**Product:** a radio-steered, rubber-tracked chassis with a flat carrier frame on top, sold without battery, deck or covers.

**Who needs it and why**
- We sell from a catalogue to small shops that build mowers, sprayers and carriers, and to university labs. They want a base that already drives, steers and stops, so that they only add their own equipment.
- Middle price: cost matters, but customers expect years of farm use.
- 200 a year.

**Size and mass**
- At most 1.45 m long and 1.2 m wide, for garden gates and small trailers.
- Carrier top no higher than 550 mm.
- At least 160 mm clear under the frame between the tracks.
- At most 220 kg without battery or payload.

**Work**
- Payload 200 kg on the carrier, battery included.
- Speed 3 km/h.
- Climb a 20° slope fully loaded, and stand on it with the power cut.
- Turn on the spot.
- Run over stones and roots of 25 mm without the tracks losing the ground.

**Must fit**
- The customer's deck: a flat supporting frame of at least 1.1 x 0.45 m, to which customers can weld or bolt.
- The customer's 48 V battery. The chassis may draw 2,930 W in continuous running.
- An ordinary 2.4 GHz hand transmitter.

**Safety**
- A stop button within reach from beside the machine cuts the drive whatever the software does.
- A lost radio signal also stops the machine.

**Environment and service**
- Outdoors: mud, dust, wet grass and showers.
- Tracks, wheels and bearings can be changed with ordinary workshop tools.
- Track stretch can be taken up in the field.

# The design

**What the slope asks for**

I allow 200 kg for the chassis, so I design for 400 kg gross, or 3,924 N. On 20° the weight pulls back with 1,342 N. Rolling resistance at an assumed 0.15 adds 553 N. Together that is 1,895 N, or 948 N per track.

Turning on the spot is the other case. With 0.7 friction and 816 mm between the end wheels, the scrubbing moment is 0.7 x 3,924 x 0.816 / 4 = 560 N m. Across tracks 856 mm apart that takes 655 N each. With rolling resistance it comes to about 950 N, the same as the hill.

I choose a stock belt 180 mm wide with 39 links of 72 mm. A seven-tooth sprocket moves it 504 mm a turn, so 100 rpm gives 3.0 km/h. Its pitch radius is 80.2 mm, so the hill needs 76 N m. At 0.84 m/s, and 0.76 efficiency in a worm gearbox, each motor must give 1,050 W. I buy 1,200 W brushless motors of 3,000 rpm and 30:1 gearboxes. They give 3.8 x 30 x 0.76 = 87 N m rated, and about 170 N m at the controller's peak current.

An efficient worm runs backward, so it can't hold the machine on the hill. Each motor therefore has a spring-applied brake of 4 N m. Through the gearbox that is 120 N m, against the 54 N m that the slope needs.

**Where the drives go**

In-line reducers would put both motors across the chassis. The side beams leave 756 mm between them, and two motors of 235 mm take 470 mm before any reducer. That leaves 143 mm a side for a 30:1 reducer and the shaft's bearing, and the motors would bar the middle. With worm gearboxes the motors lie lengthwise, and two controllers 135 mm wide stack between them.

The sprocket is at the rear, so that in forward driving the idler carries only the pretension. It is also high, with its axis at 302 mm. At road-wheel height, 110 mm, the gearbox's foot would hang 38 mm above the ground. Up here it stands on a folded bracket at 222 mm, and the cross members and drive arms below it end at 184 mm.

A 25 mm shaft runs through the gearbox and a flange bearing to the sprocket. At stall the sprocket's key carries 170 N m / 12.5 mm = 13.6 kN on 3 x 55 mm, or 82 MPa.

**Wheels held on both sides**

Reversing puts the sprocket's pull round the idler. At stall that is 170 / 0.0802 = 2,120 N, plus about 350 N of pretension: 2,470 N. The belt wraps 126°, so the idler's axle carries 2 x 2,470 x sin 63° = 4.4 kN.

A cantilevered axle would be simpler to build, but 4.4 kN at 44 mm puts 245 MPa into a 20 mm axle. Held on both sides, the lever from bearing to plate is 27 mm with half the load, and the stress is 75 MPa. So each side beam is a channel 100 mm wide that straddles its end wheels, and the idler gets a fork of the same width.

The channel is 6.35 mm plate. Its wheel legs reach 144 mm down, so in one piece the first leg would meet the press brake's upper tool at the second fold. I fold two halves and weld them along the middle. The halves are identical, one turned end for end.

Four road wheels a side carry about 490 N each. If all were fixed, a 25 mm stone under a middle wheel would lift the frame by 25 mm. I hang the two middle wheels on a rocker, which halves that. It swings 12.9° each way, until its axle spacers meet the channel's edge; a 25 mm stone uses about 5°.

Road wheels and idler have two treads, with a groove for the belt's guide horns. They bear on 32 mm of unbroken band, clear of the drive holes. At stall the idler presses 2,470 / (70 x 32) = 1.1 MPa. Every wheel turns on two 6204 bearings behind lip seals. The inner spacer is 0.5 mm longer than the distance between the hub's shoulders, so the axle nuts clamp inner rings and spacers and never load the balls.

**Keeping the track on**

The idler's fork slides in a square guide, pushed by an M16 bolt. It goes 15 mm forward for stretch and 55 mm back. Drawn in fully, it frees about 55 x 1.5 = 83 mm of belt. I estimate that levering the horns over a tread takes 62 mm.

**A carrier to weld on**

The carrier is 41.3 mm square tube with a 2.7 mm wall, 1,221 x 515 mm, with its top at 500 mm. That leaves about 25 mm over the screws of the motor cowls. Half of 2,000 N in the middle of a rail's 968 mm span gives 242 N m and about 50 MPa. Carrier and posts stay bare and oiled, so customers needn't grind off paint before they weld.

**How it is made**

At 200 a year I avoid press tools. The frame is laser-cut and folded S235 plate and sawn tube, welded in a jig. Wheels are needed 2,400 times a year, which pays for sand-casting patterns: grey iron, turned only at treads, hub faces and bearing seats. The sprocket is cast in ductile iron. Axles, pins and drive shafts are ground C45.

**Current and stopping**

2,930 W at 48 V is 61 A. It passes an 80 A fuse, a contactor and a 40 A fuse for each controller. Switchgear, receiver and mixer board sit in a welded steel box with a gasketed lid, and the antenna stands outside on the lid. Two stop buttons in series, one at each rear corner, break the supply to contactor coil, brakes, controller enable and precharge directly, so the processor has no say. On a plate at the carrier's post a head would be only 472 mm above the ground, 128 mm under the usual minimum of 600 mm, and one would have to stoop. So each button stands on a folded strap of 6.35 mm plate, welded to the outside of the long rail, and its head lies 602 to 615 mm up. A sideways push of 300 N on the head, 115 mm above the rail, puts about 125 MPa into the strap. Supply and signal cables leave through glands and run over the rear cross member to two clips just ahead of it. Motor cables and supply meet the controllers' leads in ten crimped splices under adhesive-lined heat-shrink tube, which hang in front of the controllers. Terminal blocks would be easier to undo, but they are open, and without a deck rain would reach live 48 V terminals. In the four supply splices both wires enter from behind, so the tube's empty front end is pinched shut while it is hot. To change a motor or a controller one cuts the splices and crimps new ones. The Hall and brake plugs are sealed, and the plugs on unused leads sit under heat-shrink caps.

**Assembly and service**

The frame is welded and painted before the bare carrier goes on. Then come wheels, bogies, idler forks, gearboxes, shafts, sprockets and motors, the idlers and tracks, and last the electrics. The gearbox and flange bearing stay loose until the shaft has lined them up. With the track off, a wheel comes out once its two nuts and axle are removed.

**Check against the brief**

- Length: met, 1,287 mm over tracks and carrier, 1,302 mm with the idler fully forward, of 1,450. Width: met, 1,050 mm of 1,200 over the bogie nuts.
- Carrier height: met, 500 mm of 550. Deck support: met, 1,221 x 515 mm for 1,100 x 450, to weld or to drill for bolts.
- Clearance: met, 184 mm under the frame for 160. The bogie nuts are lower, but stand only 7 mm into the space between the tracks.
- Mass: my estimate is 180 kg. The heavy plate may bring it near 200, too close to 220 for a guess: not shown until all pieces are summed and the chassis is weighed.
- Payload: the rails carry it at rest, with 50 MPa against a yield of 235; posts, welds and cross members on rough ground are to be tested.
- Speed: met, 3.0 km/h at rated motor speed.
- Slope: the torque is met by calculation with the payload near the middle, 87 N m against 76; holding, 120 against 54. A payload more than (87 / 76 - 1) x 428 x 2 = 124 mm to one side asks more than the rated torque of one motor. Its heating must be worked out, with a larger motor if it fails, and is to be tested. So is grip on wet grass: the climb takes up to 1,895 / 3,687 = 0.51.
- Turning on the spot and 25 mm stones: to be tested on real ground.
- Power: two motors give 2,400 W, which leaves 530 W for losses and controls; to be tested.
- Battery and transmitter: a 48 V socket and a 2.4 GHz receiver are fitted; pairing and range are to be tested.
- Stop button: met from both sides and from behind, wired ahead of the processor, with both heads more than 600 mm above the ground on new tracks. That leaves 2 mm, and the 15 mm lugs wear, so the straps must be made taller. They stand higher than the carrier, so a deck wider than the carrier must leave room for them. Stop on lost signal: to be tested with the software.
- Mud and dust: the wheel bearings are sealed, but the bogies' pivot bushes aren't and need seals; to be tested. Showers: to be tested. The splices and plugs leave no live terminal open to the rain, even without a deck. Motors, brakes and controllers have no stated protection class and are still to be tested under spray; any that leak need hoods or sealed types.
- Service and tensioning: met, with spanners, keys and levers, and a small press for the wheel bearings.
- Years of farm use: not shown; gearbox, bearing and track lives must be worked out for the buyer's yearly hours, still to be asked.
- Price: not costed; parts and labour must be priced before release.

The weak spot I worry about most is a loaded kerb strike on one rear wheel, which I estimate at 4.9 kN. I don't trust the long rail, the cross member or the side plate's rear leg with it until their stresses are worked out and it is tested. There are also three smaller trade-offs. The carrier, and the tray and drive arms below it, end 39 mm behind the tracks, so the arms can touch a steep bank first. Its bare steel rusts if the customer doesn't paint it, which stays open until the manual calls for paint after welding. The narrow top roller runs on the strips beside the drive holes, which I allow because it carries only about 39 N of belt.

design.py (build123d, millimetres) builds the pieces and their assembly, and ends with product, the parts list, where each made piece names the folder of its shop programs. Its other words: bodies: what moves as one, the first standing still; joins: how the copies of a body hold; joints: a tree, each at 0 in the pose drawn; flexible: thin and springy; stops: copies that meet at the end of a range; couples: gears, screws, belts and cables; followers: pushed along until they touch; rolls: how it runs on the floor; cables: drawn only; order: each copy with the way it comes from, and how far; show: about six seconds of the product at work; along: threaded on before the wire is fixed; bends: pressed aside as the other moves; carries: the load of its use; yearly: how many are made in a year; spec: the ratings, loads, sizes and flows of such a product; drives: what moves each axis; tools: tool points with their payload; tolerances: datums, sizes and fits that matter, by piece. Part 1 of 3:

FILE: design.py
"""Rubber-tracked robot chassis, 1.25 x 1.05 m, with a carrier frame. x across, y along (motors at +y, the rear), z up."""

from math import acos, asin, atan2, cos, degrees, dist, hypot, pi, radians, sin, tan

from build123d import *


THIN, MEDIUM, PLATE, THICK, HEAVY = 1.9, 3.04, 4.76, 6.35, 7.94
BEND_R, HEAVY_BEND_R, THIN_BEND_R = 8, 10, 2
TUBE_WALL, TUBE_R = 2.7, 4
VENT_D = 4  # lets the air out of a tube that is welded shut
DRAIN_Z = 6  # an upright tube has its vent just over the bead at its foot, so that water runs out again
EDGE_BREAK = 0.3  # brushed or filed on the pieces that are too long for the tumbler; the laser cuts them square (dressed=False)

# Track, 180 x 72 x 39
LENGTH, WIDTH, TRACK_W = 1250, 1050, 180  # the length along a track, the whole width
TRACK_X = 428  # the bogies' dome nuts then end at the whole width
PITCH, LINKS = 72, 39
BAND_T, LUG_H = 20, 15  # band, cores and cords are one solid
TRACK_T = BAND_T + LUG_H
CORD_H = 11  # the steel cords' height over the running face
EDGE_STEP, EDGE_H, EDGE_RIB, EDGE_RIB_PITCH = (69, 4), 7, 1, 4.5
BAND_HALF = [(64, 0), EDGE_STEP, (TRACK_W / 2, EDGE_H), (TRACK_W / 2, 15), (72, BAND_T), (15, BAND_T), (13, 12)]
LUG_TOP = [(85, -25), (85, -10), (72, -10), (51, 2), (51, 17), (35, 17), (35, 8), (23, 8), (23, -12), (48, -13), (72, -25)]
LUG_DRAFT, LUG_ROOT = 11, 10
SIPE_X, SIPE_PITCH, SIPES, SIPE_W = 30, 9.5, 6, 1.6
FLUTE_PITCH, FLUTE_FAN, FLUTE_L = 4.5, 8, 18
PAD_W, PAD_HALF = 32, [(16, 10), (11, 16)]
DRIVE_HOLE, FIRST_HOLE = (18, 38), 65  # the first lies that far ahead of the sprocket's top
HORN_X, HORN_H, HORN_ROOT, HORN_FOOT, HORN_TIP = 18, 28, 2, (10, 32), (5, 12)  # 26 between the horns' feet

# Axes, as (y, z)
WHEEL_R, IDLER_R = 75, 70  # the top roller is as large as the idler
AXLE_Z = TRACK_T + WHEEL_R
BEAM_Y, END_WHEEL_Y, BOGIE_Y = 35, 408, 135
BEAM_TOP, PIVOT_Z = 228, 188  # the pivot's hole keeps two thicknesses from the fold
GUIDE, RISER_H = 57.15, 28.575
SPROCKET = (528, 302)
IDLER = (-511, BEAM_TOP + RISER_H + GUIDE / 2)
ROLLER_Y = 95
PIVOT = (BEAM_Y, PIVOT_Z)
END_WHEELS = [(BEAM_Y - END_WHEEL_Y, AXLE_Z), (BEAM_Y + END_WHEEL_Y, AXLE_Z)]
BOGIE_WHEELS = [(BEAM_Y - BOGIE_Y, AXLE_Z), (BEAM_Y + BOGIE_Y, AXLE_Z)]

# Side beam and what is welded to it
BEAM_W, BEAM_L, BEAM_DEPTH = 100, 780, 72
BULKHEAD_Y, BULKHEAD_CORNER = 316, 10
LEG_R, LEG_SHOULDER, LEG_ROOT_Y, LEG_ROOT_R = 26, 15, 335, 25
SLOT_Y, SLOT_L, SLOT_W = 125, 208, 46  # the top roller dips into the rear slot
AXLE_HOLE = 20.3
PIVOT_TUBE_D, PIVOT_HOLE = 25.4, 25.6
ROLLER_FOOT = 70
RISER_W, RISER_L, GUIDE_L = 50.8, 157, 202
GUIDE_FRONT = BEAM_Y - BEAM_L / 2
GUIDE_REAR = GUIDE_FRONT + GUIDE_L
BLOCK, BLOCK_T = 53.975, 19.05

# Cross members and carrier
CROSS_W, CROSS_H, CROSS_Y = 76.2, 38.1, 352
CROSS_L = 2 * TRACK_X - BEAM_W
CROSS_WALL, CROSS_R = 4, 6
RAIL = 41.275
RAIL_X, CARRIER_TOP, CARRIER_FRONT, REAR_POST_Y = 237, 500, -550, 630
CARRIER_REAR = REAR_POST_Y + RAIL

# Wheels: two 6204-2RS bearings in each hub, each behind a lip seal that runs on its spacer
BEARING_BORE, BEARING_D, BEARING_W, SEAL_W = 20, 47, 14, 7
SEAT_D, SEAT_BAND, SEAT_Z = BEARING_D - 0.02, (-0.013, 0.012), 13  # N7, for an outer ring that turns
SEAT_FLOAT = 0.5  # one bearing is pressed to its shoulder, the other to the inner spacer and so far short of its own: the nuts never load the balls
HUB_R, HUB_HALF, CORE_R, LEAD_IN = 31, 35, 20, 1
SHOULDER_Z, BEARING_FACE = SEAT_Z - SEAT_FLOAT / 2, SEAT_Z + BEARING_W
WHEEL_HALF, TREAD_IN, WAIST_HALF, RIM_T, WEB_Z, CAST_R = 41.5, 24.5, 21, 8, 29, 3  # road wheels and idler run on the unbroken band outside the horns
ROLLER_HALF, ROLLER_RIM, ROLLER_WEB = 12, 9, 4  # the top roller runs between the horns, and carries only the top run's weight
AXLE_D, AXLE_THREAD, AXLE_PITCH, AXLE_END, THREAD_L = BEARING_BORE - 0.02, 18, 2.5, 25.5, 22.5
SPACER_D, SPACER_BORE, MOUTH = 28, 20.3, 0.5
COLLAR_D, COLLAR_NECK = 34.925, 3  # the inner spacer's collar keeps it near the axis until the axle's tip picks it up
FORK_PLAY = 0.2  # at each spacer, while the wheel goes in; the nuts then draw the plates against the spacers
ROLLER_IN = HUB_HALF + 2
WASHER_T, SPRING_WASHER_T, DOME_DEPTH = 3, 3.5, 25

# Bogie
PIN_D, PIN_END_D, PIN_END_L, PIN_TAP, PIN_DRILL = 15.95, 11.96, 6, 14, 18
PIN_SCREW, PIN_WASHER_T = 6, 1.6
BUSH_BORE, BUSH_D, BUSH_L, BUSH_FLANGE, BUSH_FLANGE_T = 16, 20, 20, 24, 2  # ISO 2795
ROCKER_IN = BEAM_W / 2 + BUSH_FLANGE_T + 0.2
ROCKER_DROP = PIVOT_Z - AXLE_Z
ROCKER_R, ARCH_R, ARCH_DROP, ROCKER_BORE = 28, 130, 48, 12
BOGIE_SWING = degrees(atan2(ROCKER_DROP, BOGIE_Y) - asin((PIVOT_Z - BEAM_TOP + BEAM_DEPTH + SPACER_D / 2) / hypot(BOGIE_Y, ROCKER_DROP)))

# Tensioner
FORK_L, FORK_H, FORK_VENT = 91, 58, 6
SLIDER, SLIDER_CAP, CAP_R = 50.8, 47, 3
TAKE_IN, TAKE_OUT, TENSION_D, TENSION_PITCH, TENSION_L = 55, 15, 16, 2, 110
SLIDER_FRONT, SLIDER_END = IDLER[0] + FORK_L, GUIDE_REAR - TAKE_IN
SLIDER_L = SLIDER_END - HEAVY - SLIDER_FRONT
LOCK_NUT_H = 14.8
LOCK_NUT_RUN = TENSION_L - TAKE_IN - BLOCK_T - LOCK_NUT_H

# Worm gearbox NMRV063 and its motor
GEAR_X, GEAR_W, GEAR_HALF, GEAR_TOP, GEAR_WALL, GEAR_END_WALL = RAIL_X, 103, 72, 102, 8, 5
WORM_Z, INPUT_FACE, HOLLOW_HALF, RATIO = 63, 95, 56, 30
FOOT_X, FOOT_Y = 85, 100  # NMRV063: plain holes through the foot's flange; its tapped holes M8 x 14 lie in the side's ring
DRUM_R, DRUM_HALF, CHAMBER_R, OIL_PLUG_Y, POCKET, POCKET_R = 63, 45, 54, -42, 3, 1
SIDE_POCKET, SIDE_POCKET_R = (11, 20), 43
WORM_BEARING_Z, WORM_END, INPUT_SEAL_Z, OUTPUT_BEARING_X, OUTPUT_SEAL_X, MOTOR_BEARING_Z = 48, 63, 20, 30, 46.5, 6
CIRCLIP_BORE, CIRCLIP_GROOVE_D, CIRCLIP_T, CIRCLIP_GROOVE_W = 45.6, 55, 2, 2.15  # DIN 472 52 x 2, behind the worm's end bearing
FLANGE, FLANGE_T, FLANGE_BOLTS, SPIGOT_D, M8_WASHER_T = 120, 12, 100, 80, 2
MOTOR_KEY, WORM_KEYWAY = 6, 6.05  # DIN 6885 sliding fit: key h9 in a keyway D10, 0.03 to 0.11 of play
MOTOR_Y, MOTOR_Z = SPROCKET[0] - INPUT_FACE, SPROCKET[1] + WORM_Z
MOTOR_END, MOTOR_R, FIN_R, FIN_H, FIN_PITCH = 137, 55, 64, 60, 6
STATOR_R, ROTOR_R, STACK_Z, STACK_L, STATOR_SLOTS, POLES = 50, 27.5, 38, 70, 12, 8
POLE_R, POLE_MAGNET = 23.7, (3, 17.5)  # the iron bridges round the buried magnets are 0.8 thin, so that little flux leaks through them
SENSOR_MAGNET_D, SENSOR_MAGNET_L, SENSOR_MAGNET_Z = 22, 4, 2.2
SHIELD_T, CABLE_Z, LEAD_D, LEAD_HOLE, FAN_Z, FAN_L = 16, 126, 10, 13, 206, 22
BRAKE_R, BRAKE_BOLTS, BRAKE_Z, BRAKE_GAP = 43.5, 72, 166, 0.1  # size 06 spring-applied brake under the cowl, drawn lifted
DISC_R, DISC_T, ARMATURE_T, MAGNET_L, BRAKE_COIL, BRAKE_LEAD_Z = 30, 6, 5, 22, (21, 31, 16), 190
COWL_R, COWL_L, COWL_T, GRID_PITCH, GRID_HOLE, GRID_R = 66, 98, 1, 11, 7.5, 50

# Sprocket and its shaft
TEETH, TOOTH_H, TOOTH_ROOT, TOOTH_TIP, SPROCKET_T = 7, 17, 28, 18, 14
ROOT_R = TEETH * PITCH / (2 * pi) - CORD_H
SHAFT_BORE, SHAFT_D, END_BOLT = 25, 24.98, 10
KEY_W, KEY_H, KEY_DEPTH, HUB_KEYWAY = 8, 7, 4, 15.8  # DIN 6885
UNIT_BOLTS, UNIT_T, UNIT_RING, UNIT_LEAN, UNIT_HOLE = 99, 13, (1.7, 35.7), 40, 38  # UCFL205
UNIT_X = TRACK_X - BEAM_W / 2
SPROCKET_HUB_R, HUB_IN, HUB_OUT = 24, UNIT_X + UNIT_RING[1] - TRACK_X, 55
SHAFT_IN, SHAFT_OUT = GEAR_X - HOLLOW_HALF + 2, TRACK_X + HUB_OUT - 2
SHAFT_L, SHAFT_TAP, SHAFT_DRILL = SHAFT_OUT - SHAFT_IN, 22, 28
SHAFT_KEYS = [(GEAR_X - SHAFT_IN, 70), (TRACK_X + 19 - SHAFT_IN, 63)]  # the sprocket's key bears 42 MPa at rated torque and 82 at stall
SLEEVE_D, SLEEVE_BORE, SLEEVE_L = 31.75, 25.67, UNIT_X + UNIT_RING[0] - GEAR_X - HOLLOW_HALF
END_WASHER_D, END_WASHER_T, LOCK_WASHER_T = 38, HEAVY, 2.2

# Drive mounts
DECK = SPROCKET[1] - GEAR_HALF - HEAVY
REAR_CROSS = BEAM_Y + CROSS_Y
ARM_FRONT, ARM_W = REAR_CROSS + CROSS_W / 2, 50.8  # the arms are as deep as the cross members: nothing between the tracks lies lower
BRACKET_W, BRACKET_FRONT, BRACKET_H, FOOT_HOLE = 110, 360, 76, 9
NUT_PLATE_W, NUT_PLATE_L, NUT_PLATE_TAIL = 16, 27, GEAR_HALF - GEAR_END_WALL - FOOT_Y / 2 - 1
FOOT_BOLT = 8
PLATE_BOSS_R, PLATE_EAR_R, PLATE_HEEL, PLATE_TOE, UNIT_BOLT_HOLE = 40, 16, 24, 16, 15.5
POST_L = CARRIER_TOP - RAIL - DECK

# Controllers
CASE_W, CASE_L, CASE_H, CASE_WALL, CASE_Y, CASE_RIBS = 135, 286, 82, 2, 387, 15
END_T, FOOT_L, PILLAR_X, LEADS_Z, PILLAR_STUD, PILLAR_TAP = 2, 20, 40, 34, 7, 10
LEADS_SLOT, GROMMET_LIP = (90, 22), 2
POWER_LEAD_PITCH, HALL_LEAD_X, SIGNAL_LEAD_X, SPARE_LEADS_X, SPARE_LEADS_Z = 8, 28, -36, (-24, -30, 34, 40), 5  # from the slot's middle
FRONT_FOOT_Y, PILLAR_Y = (CASE_Y + way * (CASE_L / 2 + END_T + FOOT_L / 2) for way in (-1, 1))
TAPE_W, TAPE_T, TAPE_Y = 60, 0.5, 395
TIE, TIE_W, TIE_T, TIE_AT = (28, 17), 4.8, 1.2, (-61, 224, 411)  # on the right motor's coiled lead
TRAY_TOP = DECK + PLATE

# Radio box behind the controllers; the tray is its floor, and places in it count from the middle of that floor
BOX_W, BOX_L, BOX_H, BOX_Y = 310, 92, 62, 612
RIM_OUT, RIM_IN, RIM_R, GASKET_T, GASKET_GAP, LID_EDGE, LID_HOLE = 10, 3, 6, 3, 2, 6, 4.5  # the foam is squeezed by a third
LID = (BOX_W + 2 * RIM_OUT, BOX_L + 2 * RIM_OUT)
TRAY_FRONT, TRAY_NECK, TRAY_WAIST, TRAY_W, TRAY_R, TRAY_THREAD = FRONT_FOOT_Y - FOOT_L / 2, 130, 212, 2 * GEAR_X - BRACKET_W, 6, 4
TRAY_WAIST_Y, TRAY_WING_Y = 322, 548
BOARD, BOARD_T, BOARD_AT, BOARD_HOLES, BOARD_HOLE = (116, 76), 1.6, (-89, 0), (108, 68), 3.2
STANDOFF_L, STANDOFF_THREAD, STANDOFF_STUD, STANDOFF_TAP = 8, 3, 6, 6
CONTACTOR_AT, CONTACTOR_FEET, RECEIVER_AT, DEVICE_FOOT = (22, 0), 56, (-15, -14), 4
FUSE_AT, FUSE_FEET, BRANCH_AT, BRANCH_FEET = (108, 27), 66, (82, -8), 54
SOCKET_AT, SWITCH_AT, STOP_GLAND_AT = (129, 36), (-15, 40), (30, 44)  # along their walls, and up
GLANDS_AT = [(-104, 36), (82, 30)]  # signals, power
SOCKET_THREAD, BUTTON_THREAD, GLAND_THREAD, STOP_GLAND_THREAD, PANEL_PLAY, GLAND_STUB, GLAND_L = 30, 22, 25, 16, 0.3, 8, 28
CLIP_X, CLIP_Y, CLIP_REACH, CLIP_T, CLIP_BORES = 82, 335, 16, 1, (10, 13)  # signals, power
BOARD_SOCKETS = {"left": (-37, 31), "right": (-21, 31), "right brake": (-7, 31), "left brake": (4, 31), "right stop": (20, 31), "left stop": (36, 31),
                 "supply": (52, 20), "coil": (52, 9), "link": (52, -2), "receiver": (52, -18)}  # JST VH, XH and PH: only sockets with the same pin-out take the same plug
SUPPLY_PITCH, COIL_PITCH = 3.96, 2  # JST VH, JST PH
ANTENNA_AT, ANTENNA_D, ANTENNA_L = (BOARD_AT[0], 20), 10, 50  # it stands on the lid, outside the steel and under the carrier
SMA_THREAD, SMA_PITCH, SMA_L, SMA_FLATS, SMA_NUT_H, SMA_GRIP, SMA_TAIL = 6.35, 25.4 / 36, 11, 8, 2, 4.5, 10  # RP-SMA, 1/4-36 UNS

# Stop buttons, facing up beside the carrier's rear corners: clear of a deck as wide as the carrier, and struck from either side
STOP_Z, STOP_OUT, STOP_PLATE_L, STOP_BODY, STOP_HEAD = 585, 39, 60, 46, 30  # the hole keeps two thicknesses from the fold

SIDES = (-1, 1)  # right, left
UP = (Align.CENTER, Align.CENTER, Align.MIN)
DOWN = (Align.CENTER, Align.CENTER, Align.MAX)


# Outlines and places

def polar(centre, r, angle):
    return centre[0] + r * cos(radians(angle)), centre[1] + r * sin(radians(angle))


def grid(centre, size):
    return [(centre[0] + i * size[0] / 2, centre[1] + k * size[1] / 2) for i in SIDES for k in SIDES]


def normals(circles):
    """For a belt laid anticlockwise round circles (u, v, r): the outward normal of the straight that leaves each."""
    return [degrees(atan2(b[1] - a[1], b[0] - a[0]) - acos((a[2] - b[2]) / dist(a[:2], b[:2]))) for a, b in zip(circles, circles[1:] + circles[:1])]


def belt(circles, plane=Plane.XY):
    """The face inside that belt. r = 0 is a corner, a negative r a hollow."""
    leaving = normals(circles)
    with BuildSketch(plane) as outline:
        with BuildLine():
            for k, here in enumerate(circles):
                ahead, start, end = circles[(k + 1) % len(circles)], leaving[k - 1], leaving[k]
                if here[2]:
                    middle = start + (end - start) % 360 / 2 - (180 if here[2] < 0 else 0)
                    ThreePointArc(*(polar(here, here[2], angle) for angle in (start, middle, end)))
                Line(polar(here, here[2], end), polar(ahead, ahead[2], end))
        make_face()
    return outline.sketch


def section(points, rounds=(), radius=CAST_R):
    """A half section (r, z) to revolve about Z; the corners listed in rounds are filleted."""
    with BuildSketch(Plane.XZ) as half:
        Polygon(*points, align=None)
        if rounds:
            fillet([v for v in half.vertices() if any(dist((v.X, v.Y), p) < 1e-6 for p in rounds)], radius)
    return half.sketch


def mirrored(points):
    """Points of an upper half, and back along the lower."""
    return points + [(r, -z) for r, z in reversed(points)]


def channel(width, depth, t, r, plane):
    """A bent U, its back on the plane's x axis, its legs toward -y."""
    with BuildSketch(plane) as u:
        RectangleRounded(width, 4 * depth, r + t, align=(Align.CENTER, Align.MAX))
        with Locations((0, -t)):
            RectangleRounded(width - 2 * t, 3 * depth, r, align=(Align.CENTER, Align.MAX), mode=Mode.SUBTRACT)
        Rectangle(2 * width, 2 * depth, mode=Mode.INTERSECT)
    return u.sketch


def across(x, at, way=1):
    """A place whose Z points along way * x, and whose Y is up."""
    return Pos(x, *at) * Plane.YZ.location * Rot(0, 90 - 90 * way, 0)


def along(x, y, z, way=1):
    """A place whose Z points along way * y."""
    return Pos(x, y, z) * Rot(-90 * way, 0, 0)


# The track's path: its running face lies on these wheels

LOOP = [(*SPROCKET, ROOT_R), (*IDLER, IDLER_R), *((*at, WHEEL_R) for at in END_WHEELS)]
LOOP_NORMALS = normals(LOOP)


def track_runs():
    """Straights and wraps from the sprocket's top forward: (length on the cords, wheel, normal, the next wheel or None)."""
    runs = []
    for k, wheel in enumerate(LOOP):
        ahead, normal = LOOP[(k + 1) % len(LOOP)], LOOP_NORMALS[k]
        wrap = (LOOP_NORMALS[(k + 1) % len(LOOP)] - normal) % 360
        runs.append((dist(polar(wheel, wheel[2], normal), polar(ahead, ahead[2], normal)), wheel, normal, ahead))
        runs.append((radians(wrap) * (ahead[2] + CORD_H), ahead, normal, None))
    return runs


LOOP_L = sum(run[0] for run in track_runs())
LINK = LOOP_L / LINKS
ROLLER = (ROLLER_Y, IDLER[1] + (ROLLER_Y - IDLER[0]) * tan(radians(LOOP_NORMALS[0] - 90)))  # its rim touches the top run
SPROCKET_PHASE = LOOP_NORMALS[0] + degrees((FIRST_HOLE - LINK) / (ROOT_R + CORD_H))


def on_track(s):
    """The place on the running face at s along the cords, Z outward."""
    s %= LOOP_L
    for length, wheel, normal, ahead in track_runs():
        if s <= length:
            if ahead:
                return Pos(0, *polar(polar(wheel, wheel[2], normal), s, normal + 90)) * Rot(normal - 90, 0, 0)
            normal += degrees(s / (wheel[2] + CORD_H))
            return Pos(0, *polar(wheel, wheel[2], normal)) * Rot(normal - 90, 0, 0)
        s -= length


def track_link():
    """What stands on the band at each core. Outside: the core's pad and two siped lugs with fluted shoulders; inside: two guide horns and the edges' ribs."""
    top, slope = Plane.XY.offset(TRACK_T), Vector(TRACK_W / 2 - EDGE_STEP[0], 0, EDGE_H - EDGE_STEP[1])
    shoulder = (Vector(LUG_TOP[0]) + Vector(LUG_TOP[1])) / 2
    with BuildPart() as link:
        with BuildSketch(top):
            Polygon(*LUG_TOP, align=None)
        extrude(amount=LUG_ROOT - TRACK_T)
        draft(link.faces().filter_by(Plane.XY, reverse=True), top, LUG_DRAFT)
        with BuildSketch(Plane.XZ):
            with Locations([(SIPE_X + k * SIPE_PITCH, TRACK_T) for k in range(SIPES)]):
                Polygon((-SIPE_W, SIPE_W), (0, -SIPE_W), (SIPE_W, SIPE_W), align=None)
        extrude(amount=PITCH / 2, both=True, mode=Mode.SUBTRACT)
        for k in (-1, 0, 1):
            with BuildSketch(top):
                with Locations(shoulder + Vector(0, k * FLUTE_PITCH)):
                    Polygon((SIPE_W, -SIPE_W), (SIPE_W, SIPE_W), (-SIPE_W, 0), align=None)
            extrude(amount=FLUTE_L, dir=(2 * tan(radians(LUG_DRAFT)), k * tan(radians(FLUTE_FAN)), -1), mode=Mode.SUBTRACT)
        with Locations(Pos(HORN_X, 0, (HORN_ROOT - HORN_H) / 2) * Rot(-90, 0, 0)):
            inset = [(foot - tip) / 2 for foot, tip in zip(HORN_FOOT, HORN_TIP)]
            Wedge(HORN_FOOT[0], HORN_H + HORN_ROOT, HORN_FOOT[1], *inset, *(a + b for a, b in zip(inset, HORN_TIP)))
        with BuildSketch(Plane.YZ.offset(EDGE_STEP[0] + 2)):
            with Locations((0, EDGE_STEP[1])), GridLocations(EDGE_RIB_PITCH, 0, 3, 1):
                Polygon((-2 * EDGE_RIB, EDGE_RIB), (0, -EDGE_RIB), (2 * EDGE_RIB, EDGE_RIB), align=None)
        extrude(amount=slope.length - 4, dir=slope)
        add(link.part.rotate(Axis.Z, 180))
        with BuildSketch(Plane.YZ):
            Polygon(*PAD_HALF, *((-y, h) for y, h in reversed(PAD_HALF)), align=None)
        extrude(amount=PAD_W / 2, both=True)
    return link.part


def make_track():
    with BuildPart() as track:
        with BuildSketch(Plane(on_track(0) * Rot(90, 0, 0))):
            Polygon(*BAND_HALF, *((-x, h) for x, h in reversed(BAND_HALF)), align=None)
        sweep(path=belt(LOOP, Plane.YZ).wire())
        with Locations([on_track(FIRST_HOLE + k * LINK) for k in range(LINKS)]):
            Box(*DRIVE_HOLE, 2 * TRACK_T, mode=Mode.SUBTRACT)
        with Locations([on_track(FIRST_HOLE + (k + 0.5) * LINK) for k in range(LINKS)]):
            add(track_link())
        split(bisect_by=Plane.XY)  # the lugs flatten on the floor
    return track.part


# Welded frame: welded in a jig, with gauge axles and spacers in the legs. The beads are left out

def make_side_plate(dressed=True):
    """One half of a side beam; its outline is dressed, all but the seam."""
    # Beam and fork are too deep for the brake: each is two folded halves, welded along the middle
    top, axle_z, root_z = BEAM_L / 2, AXLE_Z - BEAM_TOP, -BEAM_DEPTH - LEG_ROOT_R
    half = [(LEG_ROOT_Y, root_z, -LEG_ROOT_R), (END_WHEEL_Y, axle_z, LEG_R), (top, -LEG_SHOULDER, 0), (top, PLATE, 0)]
    with BuildPart() as beam:
        extrude(channel(BEAM_W, BEAM_TOP, THICK, BEND_R, Plane.XZ), amount=BEAM_L, both=True)
        extrude(belt(half + [(-y, z, r) for y, z, r in reversed(half)], Plane.YZ), amount=BEAM_W, both=True, mode=Mode.INTERSECT)
        with BuildSketch(Plane.YZ):
            with Locations((-END_WHEEL_Y, axle_z), (END_WHEEL_Y, axle_z)):
                Circle(AXLE_HOLE / 2)
            with Locations((0, PIVOT_Z - BEAM_TOP)):
                Circle(PIVOT_HOLE / 2)
        extrude(amount=BEAM_W, both=True, mode=Mode.SUBTRACT)
        with BuildSketch():
            with Locations((0, -SLOT_Y), (0, SLOT_Y)):
                SlotOverall(SLOT_L, SLOT_W, rotation=90)
        extrude(amount=-THICK, mode=Mode.SUBTRACT)
        split(bisect_by=Plane.YZ)
        if dressed:
            flanks, backs = (beam.faces().filter_by(axis).sort_by(SortBy.AREA)[-2:] for axis in (Axis.X, Axis.Z))
            skin = flanks + backs + beam.faces().filter_by(GeomType.CYLINDER).sort_by(SortBy.AREA)[-2:]
            outline = [e for face in skin for e in face.outer_wire().edges()]
            chamfer([e for e in outline if outline.count(e) == 1 and e.center().X > EDGE_BREAK], EDGE_BREAK)
    return beam.part


def make_bulkhead():
    """Closes the beam in line with a cross member and props the legs; the origin lies under the beam's top."""
    with BuildPart() as bulkhead:
        with BuildSketch() as outline:
            Rectangle(BEAM_W - 2 * THICK, BEAM_DEPTH - THICK, align=(Align.CENTER, Align.MAX))
            chamfer(outline.vertices().group_by(Axis.Y)[-1], BULKHEAD_CORNER)
        extrude(amount=THICK)
    return bulkhead.part


def box_tube(w, h, length, wall=TUBE_WALL, r=TUBE_R, vent=False, vent_z=None):
    """Along Z from 0; a vent lies in the -Y wall, at vent_z or in the middle."""
    with BuildPart() as tube:
        with BuildSketch():
            RectangleRounded(w, h, r)
            RectangleRounded(w - 2 * wall, h - 2 * wall, r - wall, mode=Mode.SUBTRACT)
        extrude(amount=length)
        if vent:
            with Locations(Plane.XZ.offset(h / 2) * Pos(0, vent_z or length / 2)):
                Hole(VENT_D / 2, 2 * wall)
    return tube.part


def make_cross_member():
    return box_tube(CROSS_W, CROSS_H, CROSS_L, CROSS_WALL, CROSS_R, vent=True)


def make_guide_riser():
    return box_tube(RISER_W, RISER_H, RISER_L)


def make_guide_tube():
    return box_tube(GUIDE, GUIDE, GUIDE_L)


def make_drive_arm():
    return box_tube(ARM_W, CROSS_H, CARRIER_REAR - ARM_FRONT)


def make_long_rail():
    """Its open ends are dressed inside and out."""
    with BuildPart() as rail:
        add(box_tube(RAIL, RAIL, CARRIER_REAR - CARRIER_FRONT))
        chamfer(rail.faces().filter_by(Axis.Z).edges(), EDGE_BREAK)
    return rail.part


def make_end_rail():
    return box_tube(RAIL, RAIL, 2 * RAIL_X - RAIL, vent=True)


def make_post():
    return box_tube(RAIL, RAIL, POST_L, vent=True, vent_z=DRAIN_Z)


def make_pivot_tube():
    return ring(BUSH_D, PIVOT_TUBE_D, BEAM_W, MOUTH)


def make_guide_block():
    with BuildPart() as block:
        Box(BLOCK, BLOCK, BLOCK_T, align=UP)
        Hole(TENSION_D / 2)
    return block.part


def make_roller_bracket():
    foot = BEAM_TOP - ROLLER[1]
    with BuildPart() as bracket:
        extrude(belt([(-ROLLER_FOOT / 2, foot, 0), (ROLLER_FOOT / 2, foot, 0), (0, 0, LEG_R)]), amount=PLATE)
        Hole(AXLE_HOLE / 2)
    return bracket.part


def make_bearing_plate():
    """Stands on the rear cross member and wraps its rear face; the origin is the sprocket's axis."""
    front, rear, top = ARM_FRONT - CROSS_W - SPROCKET[0], ARM_FRONT - SPROCKET[0], DECK - SPROCKET[1]
    low, boss, ear = top - CROSS_H, (0, 0, PLATE_BOSS_R), (*polar((0, 0), UNIT_BOLTS / 2, UNIT_LEAN), PLATE_EAR_R)
    with BuildPart() as plate:
        extrude(belt([(front, top, 0), (rear, top, 0), (rear, low, 0), (rear + PLATE_HEEL, low, 0), boss, ear, boss, (front, top + PLATE_TOE, 0)]), amount=HEAVY)
        Hole(UNIT_HOLE / 2)
        with PolarLocations(UNIT_BOLTS / 2, 2, UNIT_LEAN):
            Hole(UNIT_BOLT_HOLE / 2)
    return plate.part


def make_gearbox_bracket():
    """An L under and behind the gearbox; the origin lies under the output axis."""
    front, rear = BRACKET_FRONT - SPROCKET[0], REAR_POST_Y - SPROCKET[0]
    with BuildPart() as bracket:
        with BuildSketch(Plane.YZ) as side:
            Polygon((front, 0), (rear, 0), (rear, BRACKET_H), (rear - HEAVY, BRACKET_H), (rear - HEAVY, HEAVY), (front, HEAVY), align=None)
            fillet(side.vertices().sort_by_distance((rear - HEAVY, HEAVY, 0))[0], HEAVY_BEND_R)
            fillet(side.vertices().sort_by_distance((rear, 0, 0))[0], HEAVY_BEND_R + HEAVY)
        extrude(amount=BRACKET_W / 2, both=True)
        with GridLocations(FOOT_X, FOOT_Y, 2, 2):
            Hole(FOOT_HOLE / 2)
    return bracket.part


def make_nut_plate():
    """Lies on the gearbox's foot, in the open corner outside the oil chamber, where no spanner reaches; its tail at +Y bears on the wall."""
    with BuildPart() as plate:
        with BuildSketch():
            with Locations((0, NUT_PLATE_TAIL)):
                RectangleRounded(NUT_PLATE_W, NUT_PLATE_L, 1, align=(Align.CENTER, Align.MAX))
        extrude(amount=HEAVY)
        Hole(FOOT_BOLT / 2)
    return plate.part


STANDOFFS = grid(BOARD_AT, BOARD_HOLES)
FLOOR_SCREWS = [(CONTACTOR_AT[0], CONTACTOR_AT[1] + side * CONTACTOR_FEET / 2) for side in SIDES]
FLOOR_SCREWS += [(x + side * feet / 2, y) for (x, y), feet in ((FUSE_AT, FUSE_FEET), (BRANCH_AT, BRANCH_FEET)) for side in SIDES]
TRAY_HOLES = FLOOR_SCREWS + [(side * x, y - BOX_Y) for x, y in ((PILLAR_X, FRONT_FOOT_Y), (PILLAR_X, PILLAR_Y), (CLIP_X + CLIP_REACH, CLIP_Y)) for side in SIDES]


def make_tray(dressed=True):
    """Carries the controllers, and is the radio box's floor; its wings reach the gearbox brackets. The origin lies under the box's middle."""
    with BuildPart() as tray:
        with BuildSketch() as plan:
            with Locations((0, CARRIER_REAR - BOX_Y)):
                for width, front in ((TRAY_NECK, TRAY_FRONT), (TRAY_WAIST, TRAY_WAIST_Y), (TRAY_W, TRAY_WING_Y)):
                    Rectangle(width, CARRIER_REAR - front, align=(Align.CENTER, Align.MAX))
            fillet(plan.vertices(), TRAY_R)
        extrude(amount=PLATE)
        if dressed:
            chamfer(tray.faces().filter_by(Axis.Z).edges(), EDGE_BREAK)
        with Locations(TRAY_HOLES):
            Hole(TRAY_THREAD / 2)
        with Locations(STANDOFFS):
            Hole(STANDOFF_THREAD / 2)
    return tray.part


def make_stop_plate():
    """A folded strap; its leg at -X is welded to the outside of the long rail. The origin lies on the button's axis, in the top face."""
    back, end, foot = -STOP_OUT, STOP_PLATE_L - STOP_OUT, CARRIER_TOP - RAIL + 2 * TUBE_R - STOP_Z
    with BuildPart() as plate:
        with BuildSketch(Plane.XZ) as side:
            Polygon((back, foot), (back + THICK, foot), (back + THICK, -THICK), (end, -THICK), (end, 0), (back, 0), align=None)
            fillet(side.vertices().sort_by_distance((back + THICK, -THICK, 0))[0], BEND_R)
            fillet(side.vertices().sort_by_distance((back, 0, 0))[0], BEND_R + THICK)
        extrude(amount=RAIL / 2, both=True)
        fillet(plate.edges().filter_by(Axis.Z).group_by(Axis.X)[-1], RAIL / 3)
        Hole((BUTTON_THREAD + PANEL_PLAY) / 2)
    return plate.part


# Wheels and axles

HUB = [(CORE_R, SHOULDER_Z), (SEAT_D / 2, SHOULDER_Z), (SEAT_D / 2, HUB_HALF - LEAD_IN), (SEAT_D / 2 + LEAD_IN, HUB_HALF), (HUB_R, HUB_HALF)]


def grooved_wheel(r):
    """Two dished treads on one hub; the guide horns pass between them."""
    dish = [(HUB_R + 2, WEB_Z), (r - RIM_T - 1, WEB_Z + 2)]
    rim = [(r - RIM_T, WHEEL_HALF), (r - 1, WHEEL_HALF), (r, WHEEL_HALF - 1), (r, TREAD_IN)]
    waist = [(HUB_R, WAIST_HALF)]
    with BuildPart() as wheel:
        revolve(section(mirrored(HUB + dish + rim + waist), mirrored(dish + waist)), Axis.Z)
    return wheel.part


def make_road_wheel():
    return grooved_wheel(WHEEL_R)


def make_idler():
    return grooved_wheel(IDLER_R)  # its treads take the track's tension under the steel cords


def make_top_roller():
    """A narrow rim on a web; a row of guide horns passes on each side."""
    pocket = [(HUB_R + 1.5, ROLLER_WEB), (IDLER_R - ROLLER_RIM - 1, ROLLER_WEB)]
    rim = [(IDLER_R - ROLLER_RIM, ROLLER_HALF), (IDLER_R - MOUTH, ROLLER_HALF), (IDLER_R, ROLLER_HALF - MOUTH)]
    with BuildPart() as wheel:
        revolve(section(mirrored(HUB + pocket + rim), mirrored(pocket)), Axis.Z)
    return wheel.part


# For each kind of axle: the inner and the outer face of its plates
END_SPAN, BOGIE_SPAN = (BEAM_W / 2 - THICK, BEAM_W / 2), (ROCKER_IN, ROCKER_IN + THICK)
ROLLER_SPAN = (ROLLER_IN, ROLLER_IN + PLATE)


def axle_half(span):
    shoulder, end, r = span[1] - 1, span[1] + AXLE_END, AXLE_THREAD / 2
    return [(AXLE_D / 2, shoulder - 0.5), (AXLE_D / 2 - 0.5, shoulder), (r, shoulder), (r, end - 1.75), (r - 1.75, end), (0, end)]


def axle(span):
    with BuildPart() as rod:
        revolve(section(mirrored(axle_half(span))), Axis.Z)
    return rod.part


def make_wheel_axle():
    return axle(END_SPAN)


def make_bogie_axle():
    return axle(BOGIE_SPAN)


def make_roller_axle():
    return axle(ROLLER_SPAN)


def ring(bore, outside, length, edge=0):
    """Along Z from 0, with a lead-in at both mouths."""
    with BuildPart() as tube:
        Cylinder(outside / 2, length, align=UP)
        Hole(bore / 2)
        if edge:
            chamfer(tube.edges().filter_by(GeomType.CIRCLE).group_by(SortBy.RADIUS)[0], edge)
    return tube.part


def make_inner_spacer():
    """Its necks bear on the inner rings only."""
    with BuildPart() as tube:
        add(ring(SPACER_BORE, SPACER_D, 2 * SEAT_Z, MOUTH))
        with Locations((0, 0, COLLAR_NECK)):
            add(ring(SPACER_D, COLLAR_D, 2 * (SEAT_Z - COLLAR_NECK)))
    return tube.part


def side_spacer(span):
    """The seal's lip holds it on the axis while the wheel is fitted; its chamfers lead it into the lip and between the plates."""
    with BuildPart() as tube:
        add(ring(SPACER_BORE, SPACER_D, span[0] - FORK_PLAY - BEARING_FACE, MOUTH))
        chamfer(tube.edges().filter_by(GeomType.CIRCLE).group_by(SortBy.RADIUS)[-1], LEAD_IN)
    return tube.part


def make_wheel_spacer():
    return side_spacer(END_SPAN)


def make_bogie_spacer():
    return side_spacer(BOGIE_SPAN)


def make_roller_spacer():
    return side_spacer(ROLLER_SPAN)


# Bogie and tensioner

def make_rocker(dressed=True):
    front, rear = (-BOGIE_Y, -ROCKER_DROP), (BOGIE_Y, -ROCKER_DROP)
    with BuildPart() as rocker:
        extrude(belt([(0, 0, ROCKER_R), (*front, ROCKER_R), (0, -ARCH_DROP - ARCH_R, -ARCH_R), (*rear, ROCKER_R)]), amount=THICK)
        if dressed:
            chamfer(rocker.faces().filter_by(Axis.Z).edges(), EDGE_BREAK)
        Hole(ROCKER_BORE / 2)
        with Locations(front, rear):
            Hole(AXLE_HOLE / 2)
    return rocker.part


PIN_HALF = [(PIN_D / 2, ROCKER_IN - 0.5), (PIN_D / 2 - 0.5, ROCKER_IN), (PIN_END_D / 2, ROCKER_IN), (PIN_END_D / 2, ROCKER_IN + PIN_END_L - 0.5), (PIN_END_D / 2 - 0.5, ROCKER_IN + PIN_END_L)]


def tapped(d, pitch, face, tap, drill):
    """Half section of a blind tapped hole in the end face at z = face, from its mouth to the drill's point."""
    core = (d - pitch) / 2
    return [(d / 2, face), (d / 2, face - tap), (core, face - tap), (core, face - drill), (0, face - drill - 0.6 * core)]


def make_pivot_pin():
    with BuildPart() as pin:
        revolve(section(mirrored(PIN_HALF + tapped(PIN_SCREW, 1, ROCKER_IN + PIN_END_L, PIN_TAP, PIN_DRILL))), Axis.Z)
    return pin.part


def make_fork_arm():
    """One half of the idler's fork; the origin is the idler's axis."""
    with BuildPart() as fork:
        extrude(channel(BEAM_W, 2 * FORK_L, THICK, BEND_R, Plane((0, FORK_L, 0))), amount=FORK_H, both=True)
        with BuildSketch(Plane.YZ):
            with Locations((FORK_L, 0)):
                SlotCenterToCenter(2 * FORK_L, FORK_H)
            Circle(AXLE_HOLE / 2, mode=Mode.SUBTRACT)
        extrude(amount=BEAM_W, both=True, mode=Mode.INTERSECT)
        with Locations(Plane.XZ):
            Hole(FORK_VENT / 2)  # vents the slider tube
        split(bisect_by=Plane.YZ)
    return fork.part


def make_slider_tube():
    return box_tube(SLIDER, SLIDER, SLIDER_L)


def make_slider_cap():
    with BuildPart() as cap:
        with BuildSketch():
            RectangleRounded(SLIDER_CAP, SLIDER_CAP, CAP_R)
        extrude(amount=HEAVY)
    return cap.part


# Sprocket and drive shaft

def keyed_bore(d, width, reach):
    with BuildSketch() as bore:
        Circle(d / 2)
        Rectangle(reach, width, align=(Align.MIN, Align.CENTER))
    return bore.sketch


def sprocket_outline(plane=Plane.XY):
    foot = (ROOT_R ** 2 - (TOOTH_ROOT / 2) ** 2) ** 0.5 - 2
    with BuildSketch(plane) as outline:
        Circle(ROOT_R)
        with PolarLocations(0, TEETH):
            Polygon(*mirrored([(ROOT_R + TOOTH_H, TOOTH_TIP / 2), (foot, TOOTH_ROOT / 2)]), align=None)
        fillet(outline.vertices(), CAST_R)
    return outline.sketch


def make_sprocket():
    with BuildPart() as sprocket:
        extrude(sprocket_outline(), amount=SPROCKET_T / 2, both=True)
        with Locations((0, 0, HUB_IN)):
            Cylinder(SPROCKET_HUB_R, HUB_OUT - HUB_IN, align=UP)
        fillet(sprocket.edges().filter_by(GeomType.CIRCLE).filter_by(lambda e: abs(e.radius - SPROCKET_HUB_R) < 0.1 and abs(e.center().Z) < SPROCKET_T / 2 + 1), CAST_R)
        Hole(SHAFT_BORE / 2)
        chamfer(sprocket.edges().filter_by(GeomType.CIRCLE).filter_by(lambda e: abs(e.radius - SHAFT_BORE / 2) < 0.1), MOUTH)
        extrude(keyed_bore(KEY_W, KEY_W, HUB_KEYWAY), amount=2 * HUB_OUT, both=True, mode=Mode.SUBTRACT)
    return sprocket.part


def make_drive_shaft():
    half = [(SHAFT_D / 2, SHAFT_L / 2 - 1), (SHAFT_D / 2 - 1, SHAFT_L / 2)] + tapped(END_BOLT, 1.5, SHAFT_L / 2, SHAFT_TAP, SHAFT_DRILL)
    with BuildPart() as shaft:
        revolve(section([(r, z + SHAFT_L / 2) for r, z in mirrored(half)]), Axis.Z)
        with BuildSketch(Plane.YZ.offset(SHAFT_BORE / 2 - KEY_DEPTH)):
            for z, length in SHAFT_KEYS:
                with Locations((0, z)):
                    SlotOverall(length, KEY_W, rotation=90)
        extrude(amount=KEY_H, mode=Mode.SUBTRACT)
    return shaft.part


def make_shaft_sleeve():
    return ring(SLEEVE_BORE, SLEEVE_D, SLEEVE_L, MOUTH)


def make_end_washer():
    return ring(END_BOLT + 1, END_WASHER_D, END_WASHER_T)


# Radio box: walls, back and rim are welded tight all round, to each other and to the tray

LID_SCREWS = [(i * (LID[0] / 2 - LID_EDGE), k * (LID[1] / 2 - LID_EDGE)) for i in (-1, 0, 1) for k in SIDES]


def make_radio_box():
    """Front and end walls in one fold; the origin is the middle of the box's floor."""
    with BuildPart() as box:
        extrude(channel(BOX_W, BOX_L - THIN, THIN, THIN_BEND_R, Plane((0, -BOX_L / 2, 0), (-1, 0, 0), (0, 0, 1))), amount=BOX_H)
        with BuildSketch(Plane.XZ):
            for at, d in (*((at, GLAND_THREAD) for at in GLANDS_AT), (SOCKET_AT, SOCKET_THREAD)):
                with Locations(at):
                    Circle((d + PANEL_PLAY) / 2)
        extrude(amount=BOX_L, mode=Mode.SUBTRACT)
        with BuildSketch(Plane.YZ):
            with Locations(STOP_GLAND_AT):
                Circle((STOP_GLAND_THREAD + PANEL_PLAY) / 2)
        extrude(amount=BOX_W, both=True, mode=Mode.SUBTRACT)
    return box.part


def make_box_back():
    with BuildPart() as back:
        with BuildSketch():
            Rectangle(BOX_W, BOX_H, align=(Align.CENTER, Align.MIN))
            with Locations(SWITCH_AT):
                Circle((BUTTON_THREAD + PANEL_PLAY) / 2, mode=Mode.SUBTRACT)
        extrude(amount=THIN)
    return back.part


def lid_shape(thickness, hole, open_middle, dressed=False):
    with BuildPart() as plate:
        with BuildSketch():
            RectangleRounded(*LID, RIM_R)
            if open_middle:
                RectangleRounded(BOX_W - 2 * RIM_IN, BOX_L - 2 * RIM_IN, RIM_IN, mode=Mode.SUBTRACT)
        extrude(amount=thickness)
        if dressed:
            chamfer(plate.faces().filter_by(Axis.Z).edges(), EDGE_BREAK)
        with Locations(LID_SCREWS):
            Hole(hole / 2)
    return plate.part


def make_box_rim(dressed=True):
    """Its tapped holes come out beyond the walls, so that none leads into the box."""
    return lid_shape(PLATE, TRAY_THREAD, True, dressed)


def make_box_gasket():
    return lid_shape(GASKET_T, LID_HOLE, True)


def make_box_lid(dressed=True):
    with BuildPart() as lid:
        add(lid_shape(MEDIUM, LID_HOLE, False, dressed))
        with Locations(ANTENNA_AT):
            Hole((SMA_THREAD + PANEL_PLAY) / 2)
    return lid.part


def make_mixer_board():
    with BuildPart() as board:
        Box(*BOARD, BOARD_T, align=UP)
        with GridLocations(*BOARD_HOLES, 2, 2):
            Hole(BOARD_HOLE / 2)
    return board.part


# Bought: worm gearbox. The origin is the middle of the output axis

WORM_PLANE = Plane(along(0, 0, WORM_Z))


def side_pockets():
    """Sunk into each side's ring from z = 0; the tapped holes lie in the ribs between them."""
    with BuildPart() as pockets:
        with BuildSketch():
            with PolarLocations(SIDE_POCKET_R, 8):
                RectangleRounded(*SIDE_POCKET, POCKET)
        extrude(amount=-POCKET)
    return pockets.part


def make_gearbox_housing():
    height, middle = GEAR_HALF + GEAR_TOP, (GEAR_TOP - GEAR_HALF) / 2
    with BuildPart() as housing:
        with BuildSketch(Plane.YZ):
            with Locations((0, middle)):
                RectangleRounded(2 * GEAR_HALF, height, 5)
                RectangleRounded(2 * (GEAR_HALF - GEAR_END_WALL), height - 2 * GEAR_WALL, POCKET_R, mode=Mode.SUBTRACT)
        extrude(amount=GEAR_W / 2, both=True)
        with Locations((0, 0, middle)):
            Box(16, 2 * GEAR_HALF - GEAR_WALL, height - GEAR_WALL)
        with Locations(WORM_PLANE):
            Cylinder(34, 2 * GEAR_HALF - GEAR_WALL)
        with Locations([(0, 0, z) for z in (68, 76, 84)]):
            Box(84, 84, 3)  # cooling ribs
        with Locations(Plane.YZ):
            Cylinder(DRUM_R, 2 * DRUM_HALF)
            Cylinder(55, HOLLOW_HALF - 3, align=UP)
            with Locations((0, 0, HOLLOW_HALF - 3)), PolarLocations(47.5, 8, 22.5):
                Hole(4, 14)
            with Locations((0, 0, HOLLOW_HALF - 3)):
                add(side_pockets(), mode=Mode.SUBTRACT)
            Hole(65 / 2)
            Cylinder(75 / 2, 2 * 46, mode=Mode.SUBTRACT)
            with Locations((0, 0, OUTPUT_BEARING_X)):
                Cylinder(CHAMBER_R, OUTPUT_BEARING_X + DRUM_HALF + 2, align=DOWN, mode=Mode.SUBTRACT)
        with Locations(WORM_PLANE):
            Hole(20)
            with Locations((0, 0, WORM_BEARING_Z)):
                Cylinder(52 / 2, 30, align=UP, mode=Mode.SUBTRACT)
            with Locations((0, 0, WORM_END)):
                Cylinder(CIRCLIP_GROOVE_D / 2, CIRCLIP_GROOVE_W, align=UP, mode=Mode.SUBTRACT)
            with Locations((0, 0, -WORM_BEARING_Z)):
                Cylinder(55 / 2, 30, align=DOWN, mode=Mode.SUBTRACT)
        with BuildSketch(Plane.XY.offset(GEAR_TOP)):
            with GridLocations(10, 0, 7, 1):
                SlotOverall(122, 6, rotation=90)
            with GridLocations(FOOT_X, 62, 2, 2):
                SlotOverall(18, 9, rotation=90)
            with Locations((0, OIL_PLUG_Y)):
                Circle(15)
        extrude(amount=-POCKET, mode=Mode.SUBTRACT)
        with GridLocations(FOOT_X, FOOT_Y, 2, 2):
            Hole(FOOT_HOLE / 2)
        with Locations(Plane.XZ * Pos(0, middle)), GridLocations(FOOT_X, 130, 2, 2):
            Hole(FOOT_HOLE / 2)
    return housing.part

def make_gearbox_cover():
    """Z points out of the housing, from the middle of the output axis."""
    face = HOLLOW_HALF - 3
    with BuildPart() as cover:
        revolve(section([(37.5, OUTPUT_BEARING_X), (CHAMBER_R, OUTPUT_BEARING_X), (CHAMBER_R, DRUM_HALF), (DRUM_R, DRUM_HALF), (DRUM_R, 49), (53, 49), (52, face), (32.5, face), (32.5, 46), (37.5, 46)]), Axis.Z)
        with Locations((0, 0, face)), PolarLocations(45, 8, 22.5):
            Hole(4, 6)
        with Locations((0, 0, face)):
            add(side_pockets(), mode=Mode.SUBTRACT)
        with Locations((0, 0, 49)), PolarLocations(58, 6):
            Cylinder(4.8, 6, align=UP)  # screw heads
        with BuildSketch(Plane.XY.offset(55)):
            with PolarLocations(58, 6):
                RegularPolygon(2.5, 6, major_radius=False)
        extrude(amount=-3, mode=Mode.SUBTRACT)
    return cover.part


def motor_flange_outline():
    with BuildSketch() as outline:
        RectangleRounded(FLANGE, FLANGE, 12)
    return outline.sketch


def make_input_flange():
    """Z points from the motor's face into the gearbox."""
    with BuildPart() as flange:
        extrude(motor_flange_outline(), amount=FLANGE_T)
        Cylinder(38, INPUT_FACE - GEAR_HALF, align=UP)
        Cylinder(55 / 2, INPUT_FACE - 61, align=UP)
        Hole(47 / 2)
        Cylinder(SPIGOT_D / 2 + 0.03, 4, align=UP, mode=Mode.SUBTRACT)
        with GridLocations(FLANGE_BOLTS, FLANGE_BOLTS, 2, 2):
            Hole(8 / 2)
    return flange.part


def make_worm():
    """Z points to the motor, from the middle of the mesh. Worm and wheel end at their pitch faces"""
    seat, mesh = WORM_BEARING_Z, [(11, -36), (11, -30), (14.2, -28), (14.2, 28), (11, 30), (11, 36)]
    half = [(0, -WORM_END), (12.5, -WORM_END), (12.5, -seat), (16, -seat), (16, -40), *mesh, (17.5, 40), (17.5, seat), (15, seat), (15, 90), (0, 90)]
    with BuildPart() as worm:
        revolve(section(half), Axis.Z)
        extrude(keyed_bore(19.04, WORM_KEYWAY, 12.3).moved(Pos(0, 0, 52)), amount=40, mode=Mode.SUBTRACT)
    return worm.part


def make_worm_wheel():
    """The bronze rim."""
    with BuildPart() as wheel:
        with BuildSketch(Plane.XZ):
            with Locations((36, 0)):
                Rectangle(16.5, 26, align=(Align.MIN, Align.CENTER))
            with Locations((WORM_Z, 0)):
                Circle(14.5, mode=Mode.SUBTRACT)
        revolve(axis=Axis.Z)
    return wheel.part


def make_hollow_shaft():
    with BuildPart() as shaft:
        revolve(section(mirrored([(0, HOLLOW_HALF), (22.5, HOLLOW_HALF), (22.5, OUTPUT_BEARING_X), (26, OUTPUT_BEARING_X), (26, 13), (36, 11)])), Axis.Z)
        extrude(keyed_bore(SHAFT_BORE, KEY_W, HUB_KEYWAY), amount=HOLLOW_HALF, both=True, mode=Mode.SUBTRACT)
    return shaft.part


def make_oil_plug():
    with BuildPart() as plug:
        Cylinder(13, 4, align=UP)
        with BuildSketch():
            RegularPolygon(11, 6, major_radius=False)
        extrude(amount=10)
    return plug.part


def make_worm_circlip():
    """Takes the worm's thrust toward the cap; its gap and lugs are left out"""
    return ring(CIRCLIP_BORE, CIRCLIP_GROOVE_D, CIRCLIP_T)


def make_worm_cap():
    with BuildPart() as cap:
        revolve(section([(0, 6), (22, 6), (22, CIRCLIP_GROOVE_W), (26, CIRCLIP_GROOVE_W), (26, 9), (21, 9), (21, 8), (0, 8)]), Axis.Z)
    return cap.part


# Bought: brushless motor. Z points from the flange's face to the fan

LEAD_PLANE = Plane.ZY.offset(FIN_H) * Pos(CABLE_Z, 0)


def make_motor_flange():
    with BuildPart() as flange:
        extrude(motor_flange_outline(), amount=FLANGE_T)
        Cylinder(SPIGOT_D / 2, 3, align=DOWN)
        Cylinder(28, 20, align=UP)
        Hole(11)
        with Locations((0, 0, MOTOR_BEARING_Z)):
            Cylinder(BEARING_D / 2, BEARING_W, align=UP, mode=Mode.SUBTRACT)
        with GridLocations(FLANGE_BOLTS, FLANGE_BOLTS, 2, 2):
            Hole(9 / 2)
    return flange.part


def make_motor_housing():
    with BuildPart() as housing:
        with BuildSketch(Plane.XY.offset(FLANGE_T)):
            Circle(MOTOR_R)
            with GridLocations(0, FIN_PITCH, 1, 11):
                Rectangle(2 * FIN_H, FIN_PITCH / 2)
            with Locations([(side * k * FIN_PITCH, 0) for side in SIDES for k in (3, 4, 5)]):
                Rectangle(FIN_PITCH / 2, 2 * FIN_H)
            Rectangle(27, 2 * FIN_H)  # the flats for the rating plate
            Circle(FIN_R, mode=Mode.INTERSECT)
            Circle(STATOR_R, mode=Mode.SUBTRACT)
        extrude(amount=MOTOR_END - FLANGE_T)
        with Locations(LEAD_PLANE):
            Hole(LEAD_HOLE / 2, 14)
    return housing.part


def make_motor_grommet():
    with BuildPart() as grommet:
        with Locations(LEAD_PLANE):
            Cylinder(LEAD_HOLE / 2 + 2, 3, align=UP)
            Cylinder(LEAD_HOLE / 2, 4, align=DOWN)
            Hole(LEAD_D / 2)
    return grommet.part


def make_stator_core():
    with BuildPart() as core:
        with BuildSketch(Plane.XY.offset(STACK_Z)):
            Circle(STATOR_R)
            Circle(ROTOR_R + 0.5, mode=Mode.SUBTRACT)
            with PolarLocations(0, STATOR_SLOTS):
                Polygon(*mirrored([(43, 7), (31, 4), (30, 1), (26, 1)]), align=None, mode=Mode.SUBTRACT)
        extrude(amount=STACK_L)
    return core.part


def make_winding():
    with BuildPart() as winding:
        with BuildSketch(Plane.XY.offset(STACK_Z - 2)):
            with PolarLocations(0, STATOR_SLOTS):
                Polygon(*mirrored([(43, 7), (31, 4)]), align=None)
        extrude(amount=STACK_L + 4)
        with BuildSketch(Plane.XZ):
            with Locations((38, STACK_Z - 7), (38, STACK_Z + STACK_L + 7)):
                RectangleRounded(17, 13, 4)
        revolve(axis=Axis.Z)
    return winding.part


def make_rotor():
    """The shaft and its laminated core are one solid"""
    end = STACK_Z + STACK_L
    half = [(0, -40), (9.5, -40), (9.5, 0), (10, 0), (10, 20), (12.5, 20), (12.5, STACK_Z), (ROTOR_R, STACK_Z), (ROTOR_R, end), (10, end), (10, MOTOR_END), (7.5, MOTOR_END), (7.5, FAN_Z + FAN_L), (0, FAN_Z + FAN_L)]
    with BuildPart() as rotor:
        revolve(section(half), Axis.Z)
        with BuildSketch(Plane.YZ.offset(6)):
            with Locations((0, -21)):
                SlotOverall(30, MOTOR_KEY, rotation=90)
        extrude(amount=6)  # key 6 x 6 x 30
        with BuildSketch(Plane.YZ.offset(4.5)):
            with Locations((0, BRAKE_Z + 6)):
                SlotOverall(16, 5, rotation=90)
        extrude(amount=5)  # the brake's key, 5 x 5 x 16
        with Locations((0, 0, STACK_Z)), PolarLocations(POLE_R, POLES):
            Box(*POLE_MAGNET, STACK_L, align=UP, mode=Mode.SUBTRACT)
    return rotor.part


def make_magnets():
    with BuildPart() as magnets:
        with Locations((0, 0, STACK_Z)), PolarLocations(POLE_R, POLES):
            Box(*POLE_MAGNET, STACK_L, align=UP)
        with Locations((0, 0, STACK_Z + STACK_L)):
            Cylinder(26, 2, align=UP)  # retaining ring
            Hole(12)
    return magnets.part


def make_end_shield():
    half = [(17.5, 0), (23, 0), (23, 10), (STATOR_R, 10), (STATOR_R, 0), (MOTOR_R, 0), (MOTOR_R, SHIELD_T), (8.5, SHIELD_T), (8.5, 11), (17.5, 11)]
    with BuildPart() as shield:
        revolve(section(half), Axis.Z)
        with BuildSketch():
            with PolarLocations((STATOR_R + COWL_R) / 2, 4):
                Rectangle(COWL_R - STATOR_R, 10)  # lugs for the cowl
            Circle(COWL_R - COWL_T, mode=Mode.INTERSECT)
        extrude(amount=SHIELD_T)
        with Locations((-26, 0, SHIELD_T)):
            Hole(3)  # for the Hall lead
        with Locations((-BRAKE_R - 3, 0, SHIELD_T)):
            Hole(2)  # for the brake's lead
    return shield.part


def make_hall_board():
    with BuildPart() as board:
        Box(44, 36, BOARD_T, align=UP)
        Hole(10)
        with PolarLocations(13, 3):
            Box(2, 4, 5, align=UP)  # Hall sensors, 120 degrees apart
    return board.part


def make_sensor_magnet():
    """Turns between the Hall sensors; it is bonded to the shaft with its eight poles in line with the rotor's."""
    return ring(15, SENSOR_MAGNET_D, SENSOR_MAGNET_L)


def make_hall_cap():
    with BuildPart() as cap:
        revolve(section([(31, 0), (36, 0), (36, 2), (33, 2), (33, 9), (9, 9), (9, 7), (31, 7)]), Axis.Z)
    return cap.part


def make_brake_plate():
    """Screwed to the end shield over the Hall cap; three sleeves carry the magnet and guide the armature."""
    foot, back = MOTOR_END + SHIELD_T, BRAKE_Z - 4
    with BuildPart() as plate:
        revolve(section([(37, foot), (BRAKE_R, foot), (BRAKE_R, BRAKE_Z), (16, BRAKE_Z), (16, back), (37, back)]), Axis.Z)
        with Locations((0, 0, BRAKE_Z)), PolarLocations(BRAKE_BOLTS / 2, 3):
            Cylinder(4, DISC_T + ARMATURE_T + 2 * BRAKE_GAP, align=UP)
    return plate.part


def make_brake_disc():
    """The lined disc and the keyed hub on whose splines it slides are one solid"""
    with BuildPart() as disc:
        with Locations((0, 0, BRAKE_Z + BRAKE_GAP)):
            Cylinder(DISC_R, DISC_T, align=UP)
        with Locations((0, 0, BRAKE_Z - 3)):
            Cylinder(13, 18, align=UP)
        extrude(keyed_bore(15, 5, 9.8), amount=FAN_Z, mode=Mode.SUBTRACT)
    return disc.part


def make_brake_armature():
    with BuildPart() as armature:
        with BuildSketch(Plane.XY.offset(BRAKE_Z + DISC_T + 2 * BRAKE_GAP)):
            Circle(BRAKE_R)
            Circle(16, mode=Mode.SUBTRACT)
            with PolarLocations(BRAKE_BOLTS / 2, 3):
                Circle(4.1, mode=Mode.SUBTRACT)
        extrude(amount=ARMATURE_T)
    return armature.part


MAGNET_PLANE = Plane.XY.offset(BRAKE_Z + DISC_T + ARMATURE_T + 2 * BRAKE_GAP)


def make_brake_coil():
    with BuildPart() as coil:
        with BuildSketch(MAGNET_PLANE):
            Circle(BRAKE_COIL[1])
            Circle(BRAKE_COIL[0], mode=Mode.SUBTRACT)
        extrude(amount=BRAKE_COIL[2])
    return coil.part


def make_brake_magnet():
    """Without current, springs in its outer pole press the armature on the disc; they and the screws' shanks are left out"""
    with BuildPart() as magnet:
        with Locations(MAGNET_PLANE):
            Cylinder(BRAKE_R, MAGNET_L, align=UP)
            Hole(14)
            with Locations((0, 0, MAGNET_L)), PolarLocations(BRAKE_BOLTS / 2, 3):
                Cylinder(3.5, 4, align=UP)  # screw heads
        add(make_brake_coil(), mode=Mode.SUBTRACT)
    return magnet.part


def make_fan():
    with BuildPart() as fan:
        Cylinder(52, 2, align=UP)
        Cylinder(13, FAN_L, align=UP)
        with PolarLocations(36, 9):
            Box(32, 2, FAN_L - 2, align=UP)
        Hole(7.5)
    return fan.part


def make_cowl():
    with BuildPart() as cowl:
        wall = [(COWL_R, 0), (COWL_R, 46), (COWL_R - 2, 50), (COWL_R - 3, COWL_L - 5), (COWL_R - 7, COWL_L)]
        inside = [(r - COWL_T, z - (COWL_T if z == COWL_L else 0)) for r, z in reversed(wall)]
        revolve(section(wall + [(0, COWL_L), (0, COWL_L - COWL_T)] + inside), Axis.Z)
        with BuildSketch(Plane.XY.offset(COWL_L)):
            with Locations([at for at in GridLocations(GRID_PITCH, GRID_PITCH, 10, 10).local_locations if GRID_PITCH < at.position.length < GRID_R + 2]):
                Rectangle(GRID_HOLE, GRID_HOLE)
        extrude(amount=-COWL_T, mode=Mode.SUBTRACT)
        with PolarLocations(COWL_R - 0.5, 4), Locations(Pos(0, 0, 8) * Rot(0, 90, 0)):
            Cylinder(4, 3, align=UP)  # screw heads
    return cowl.part
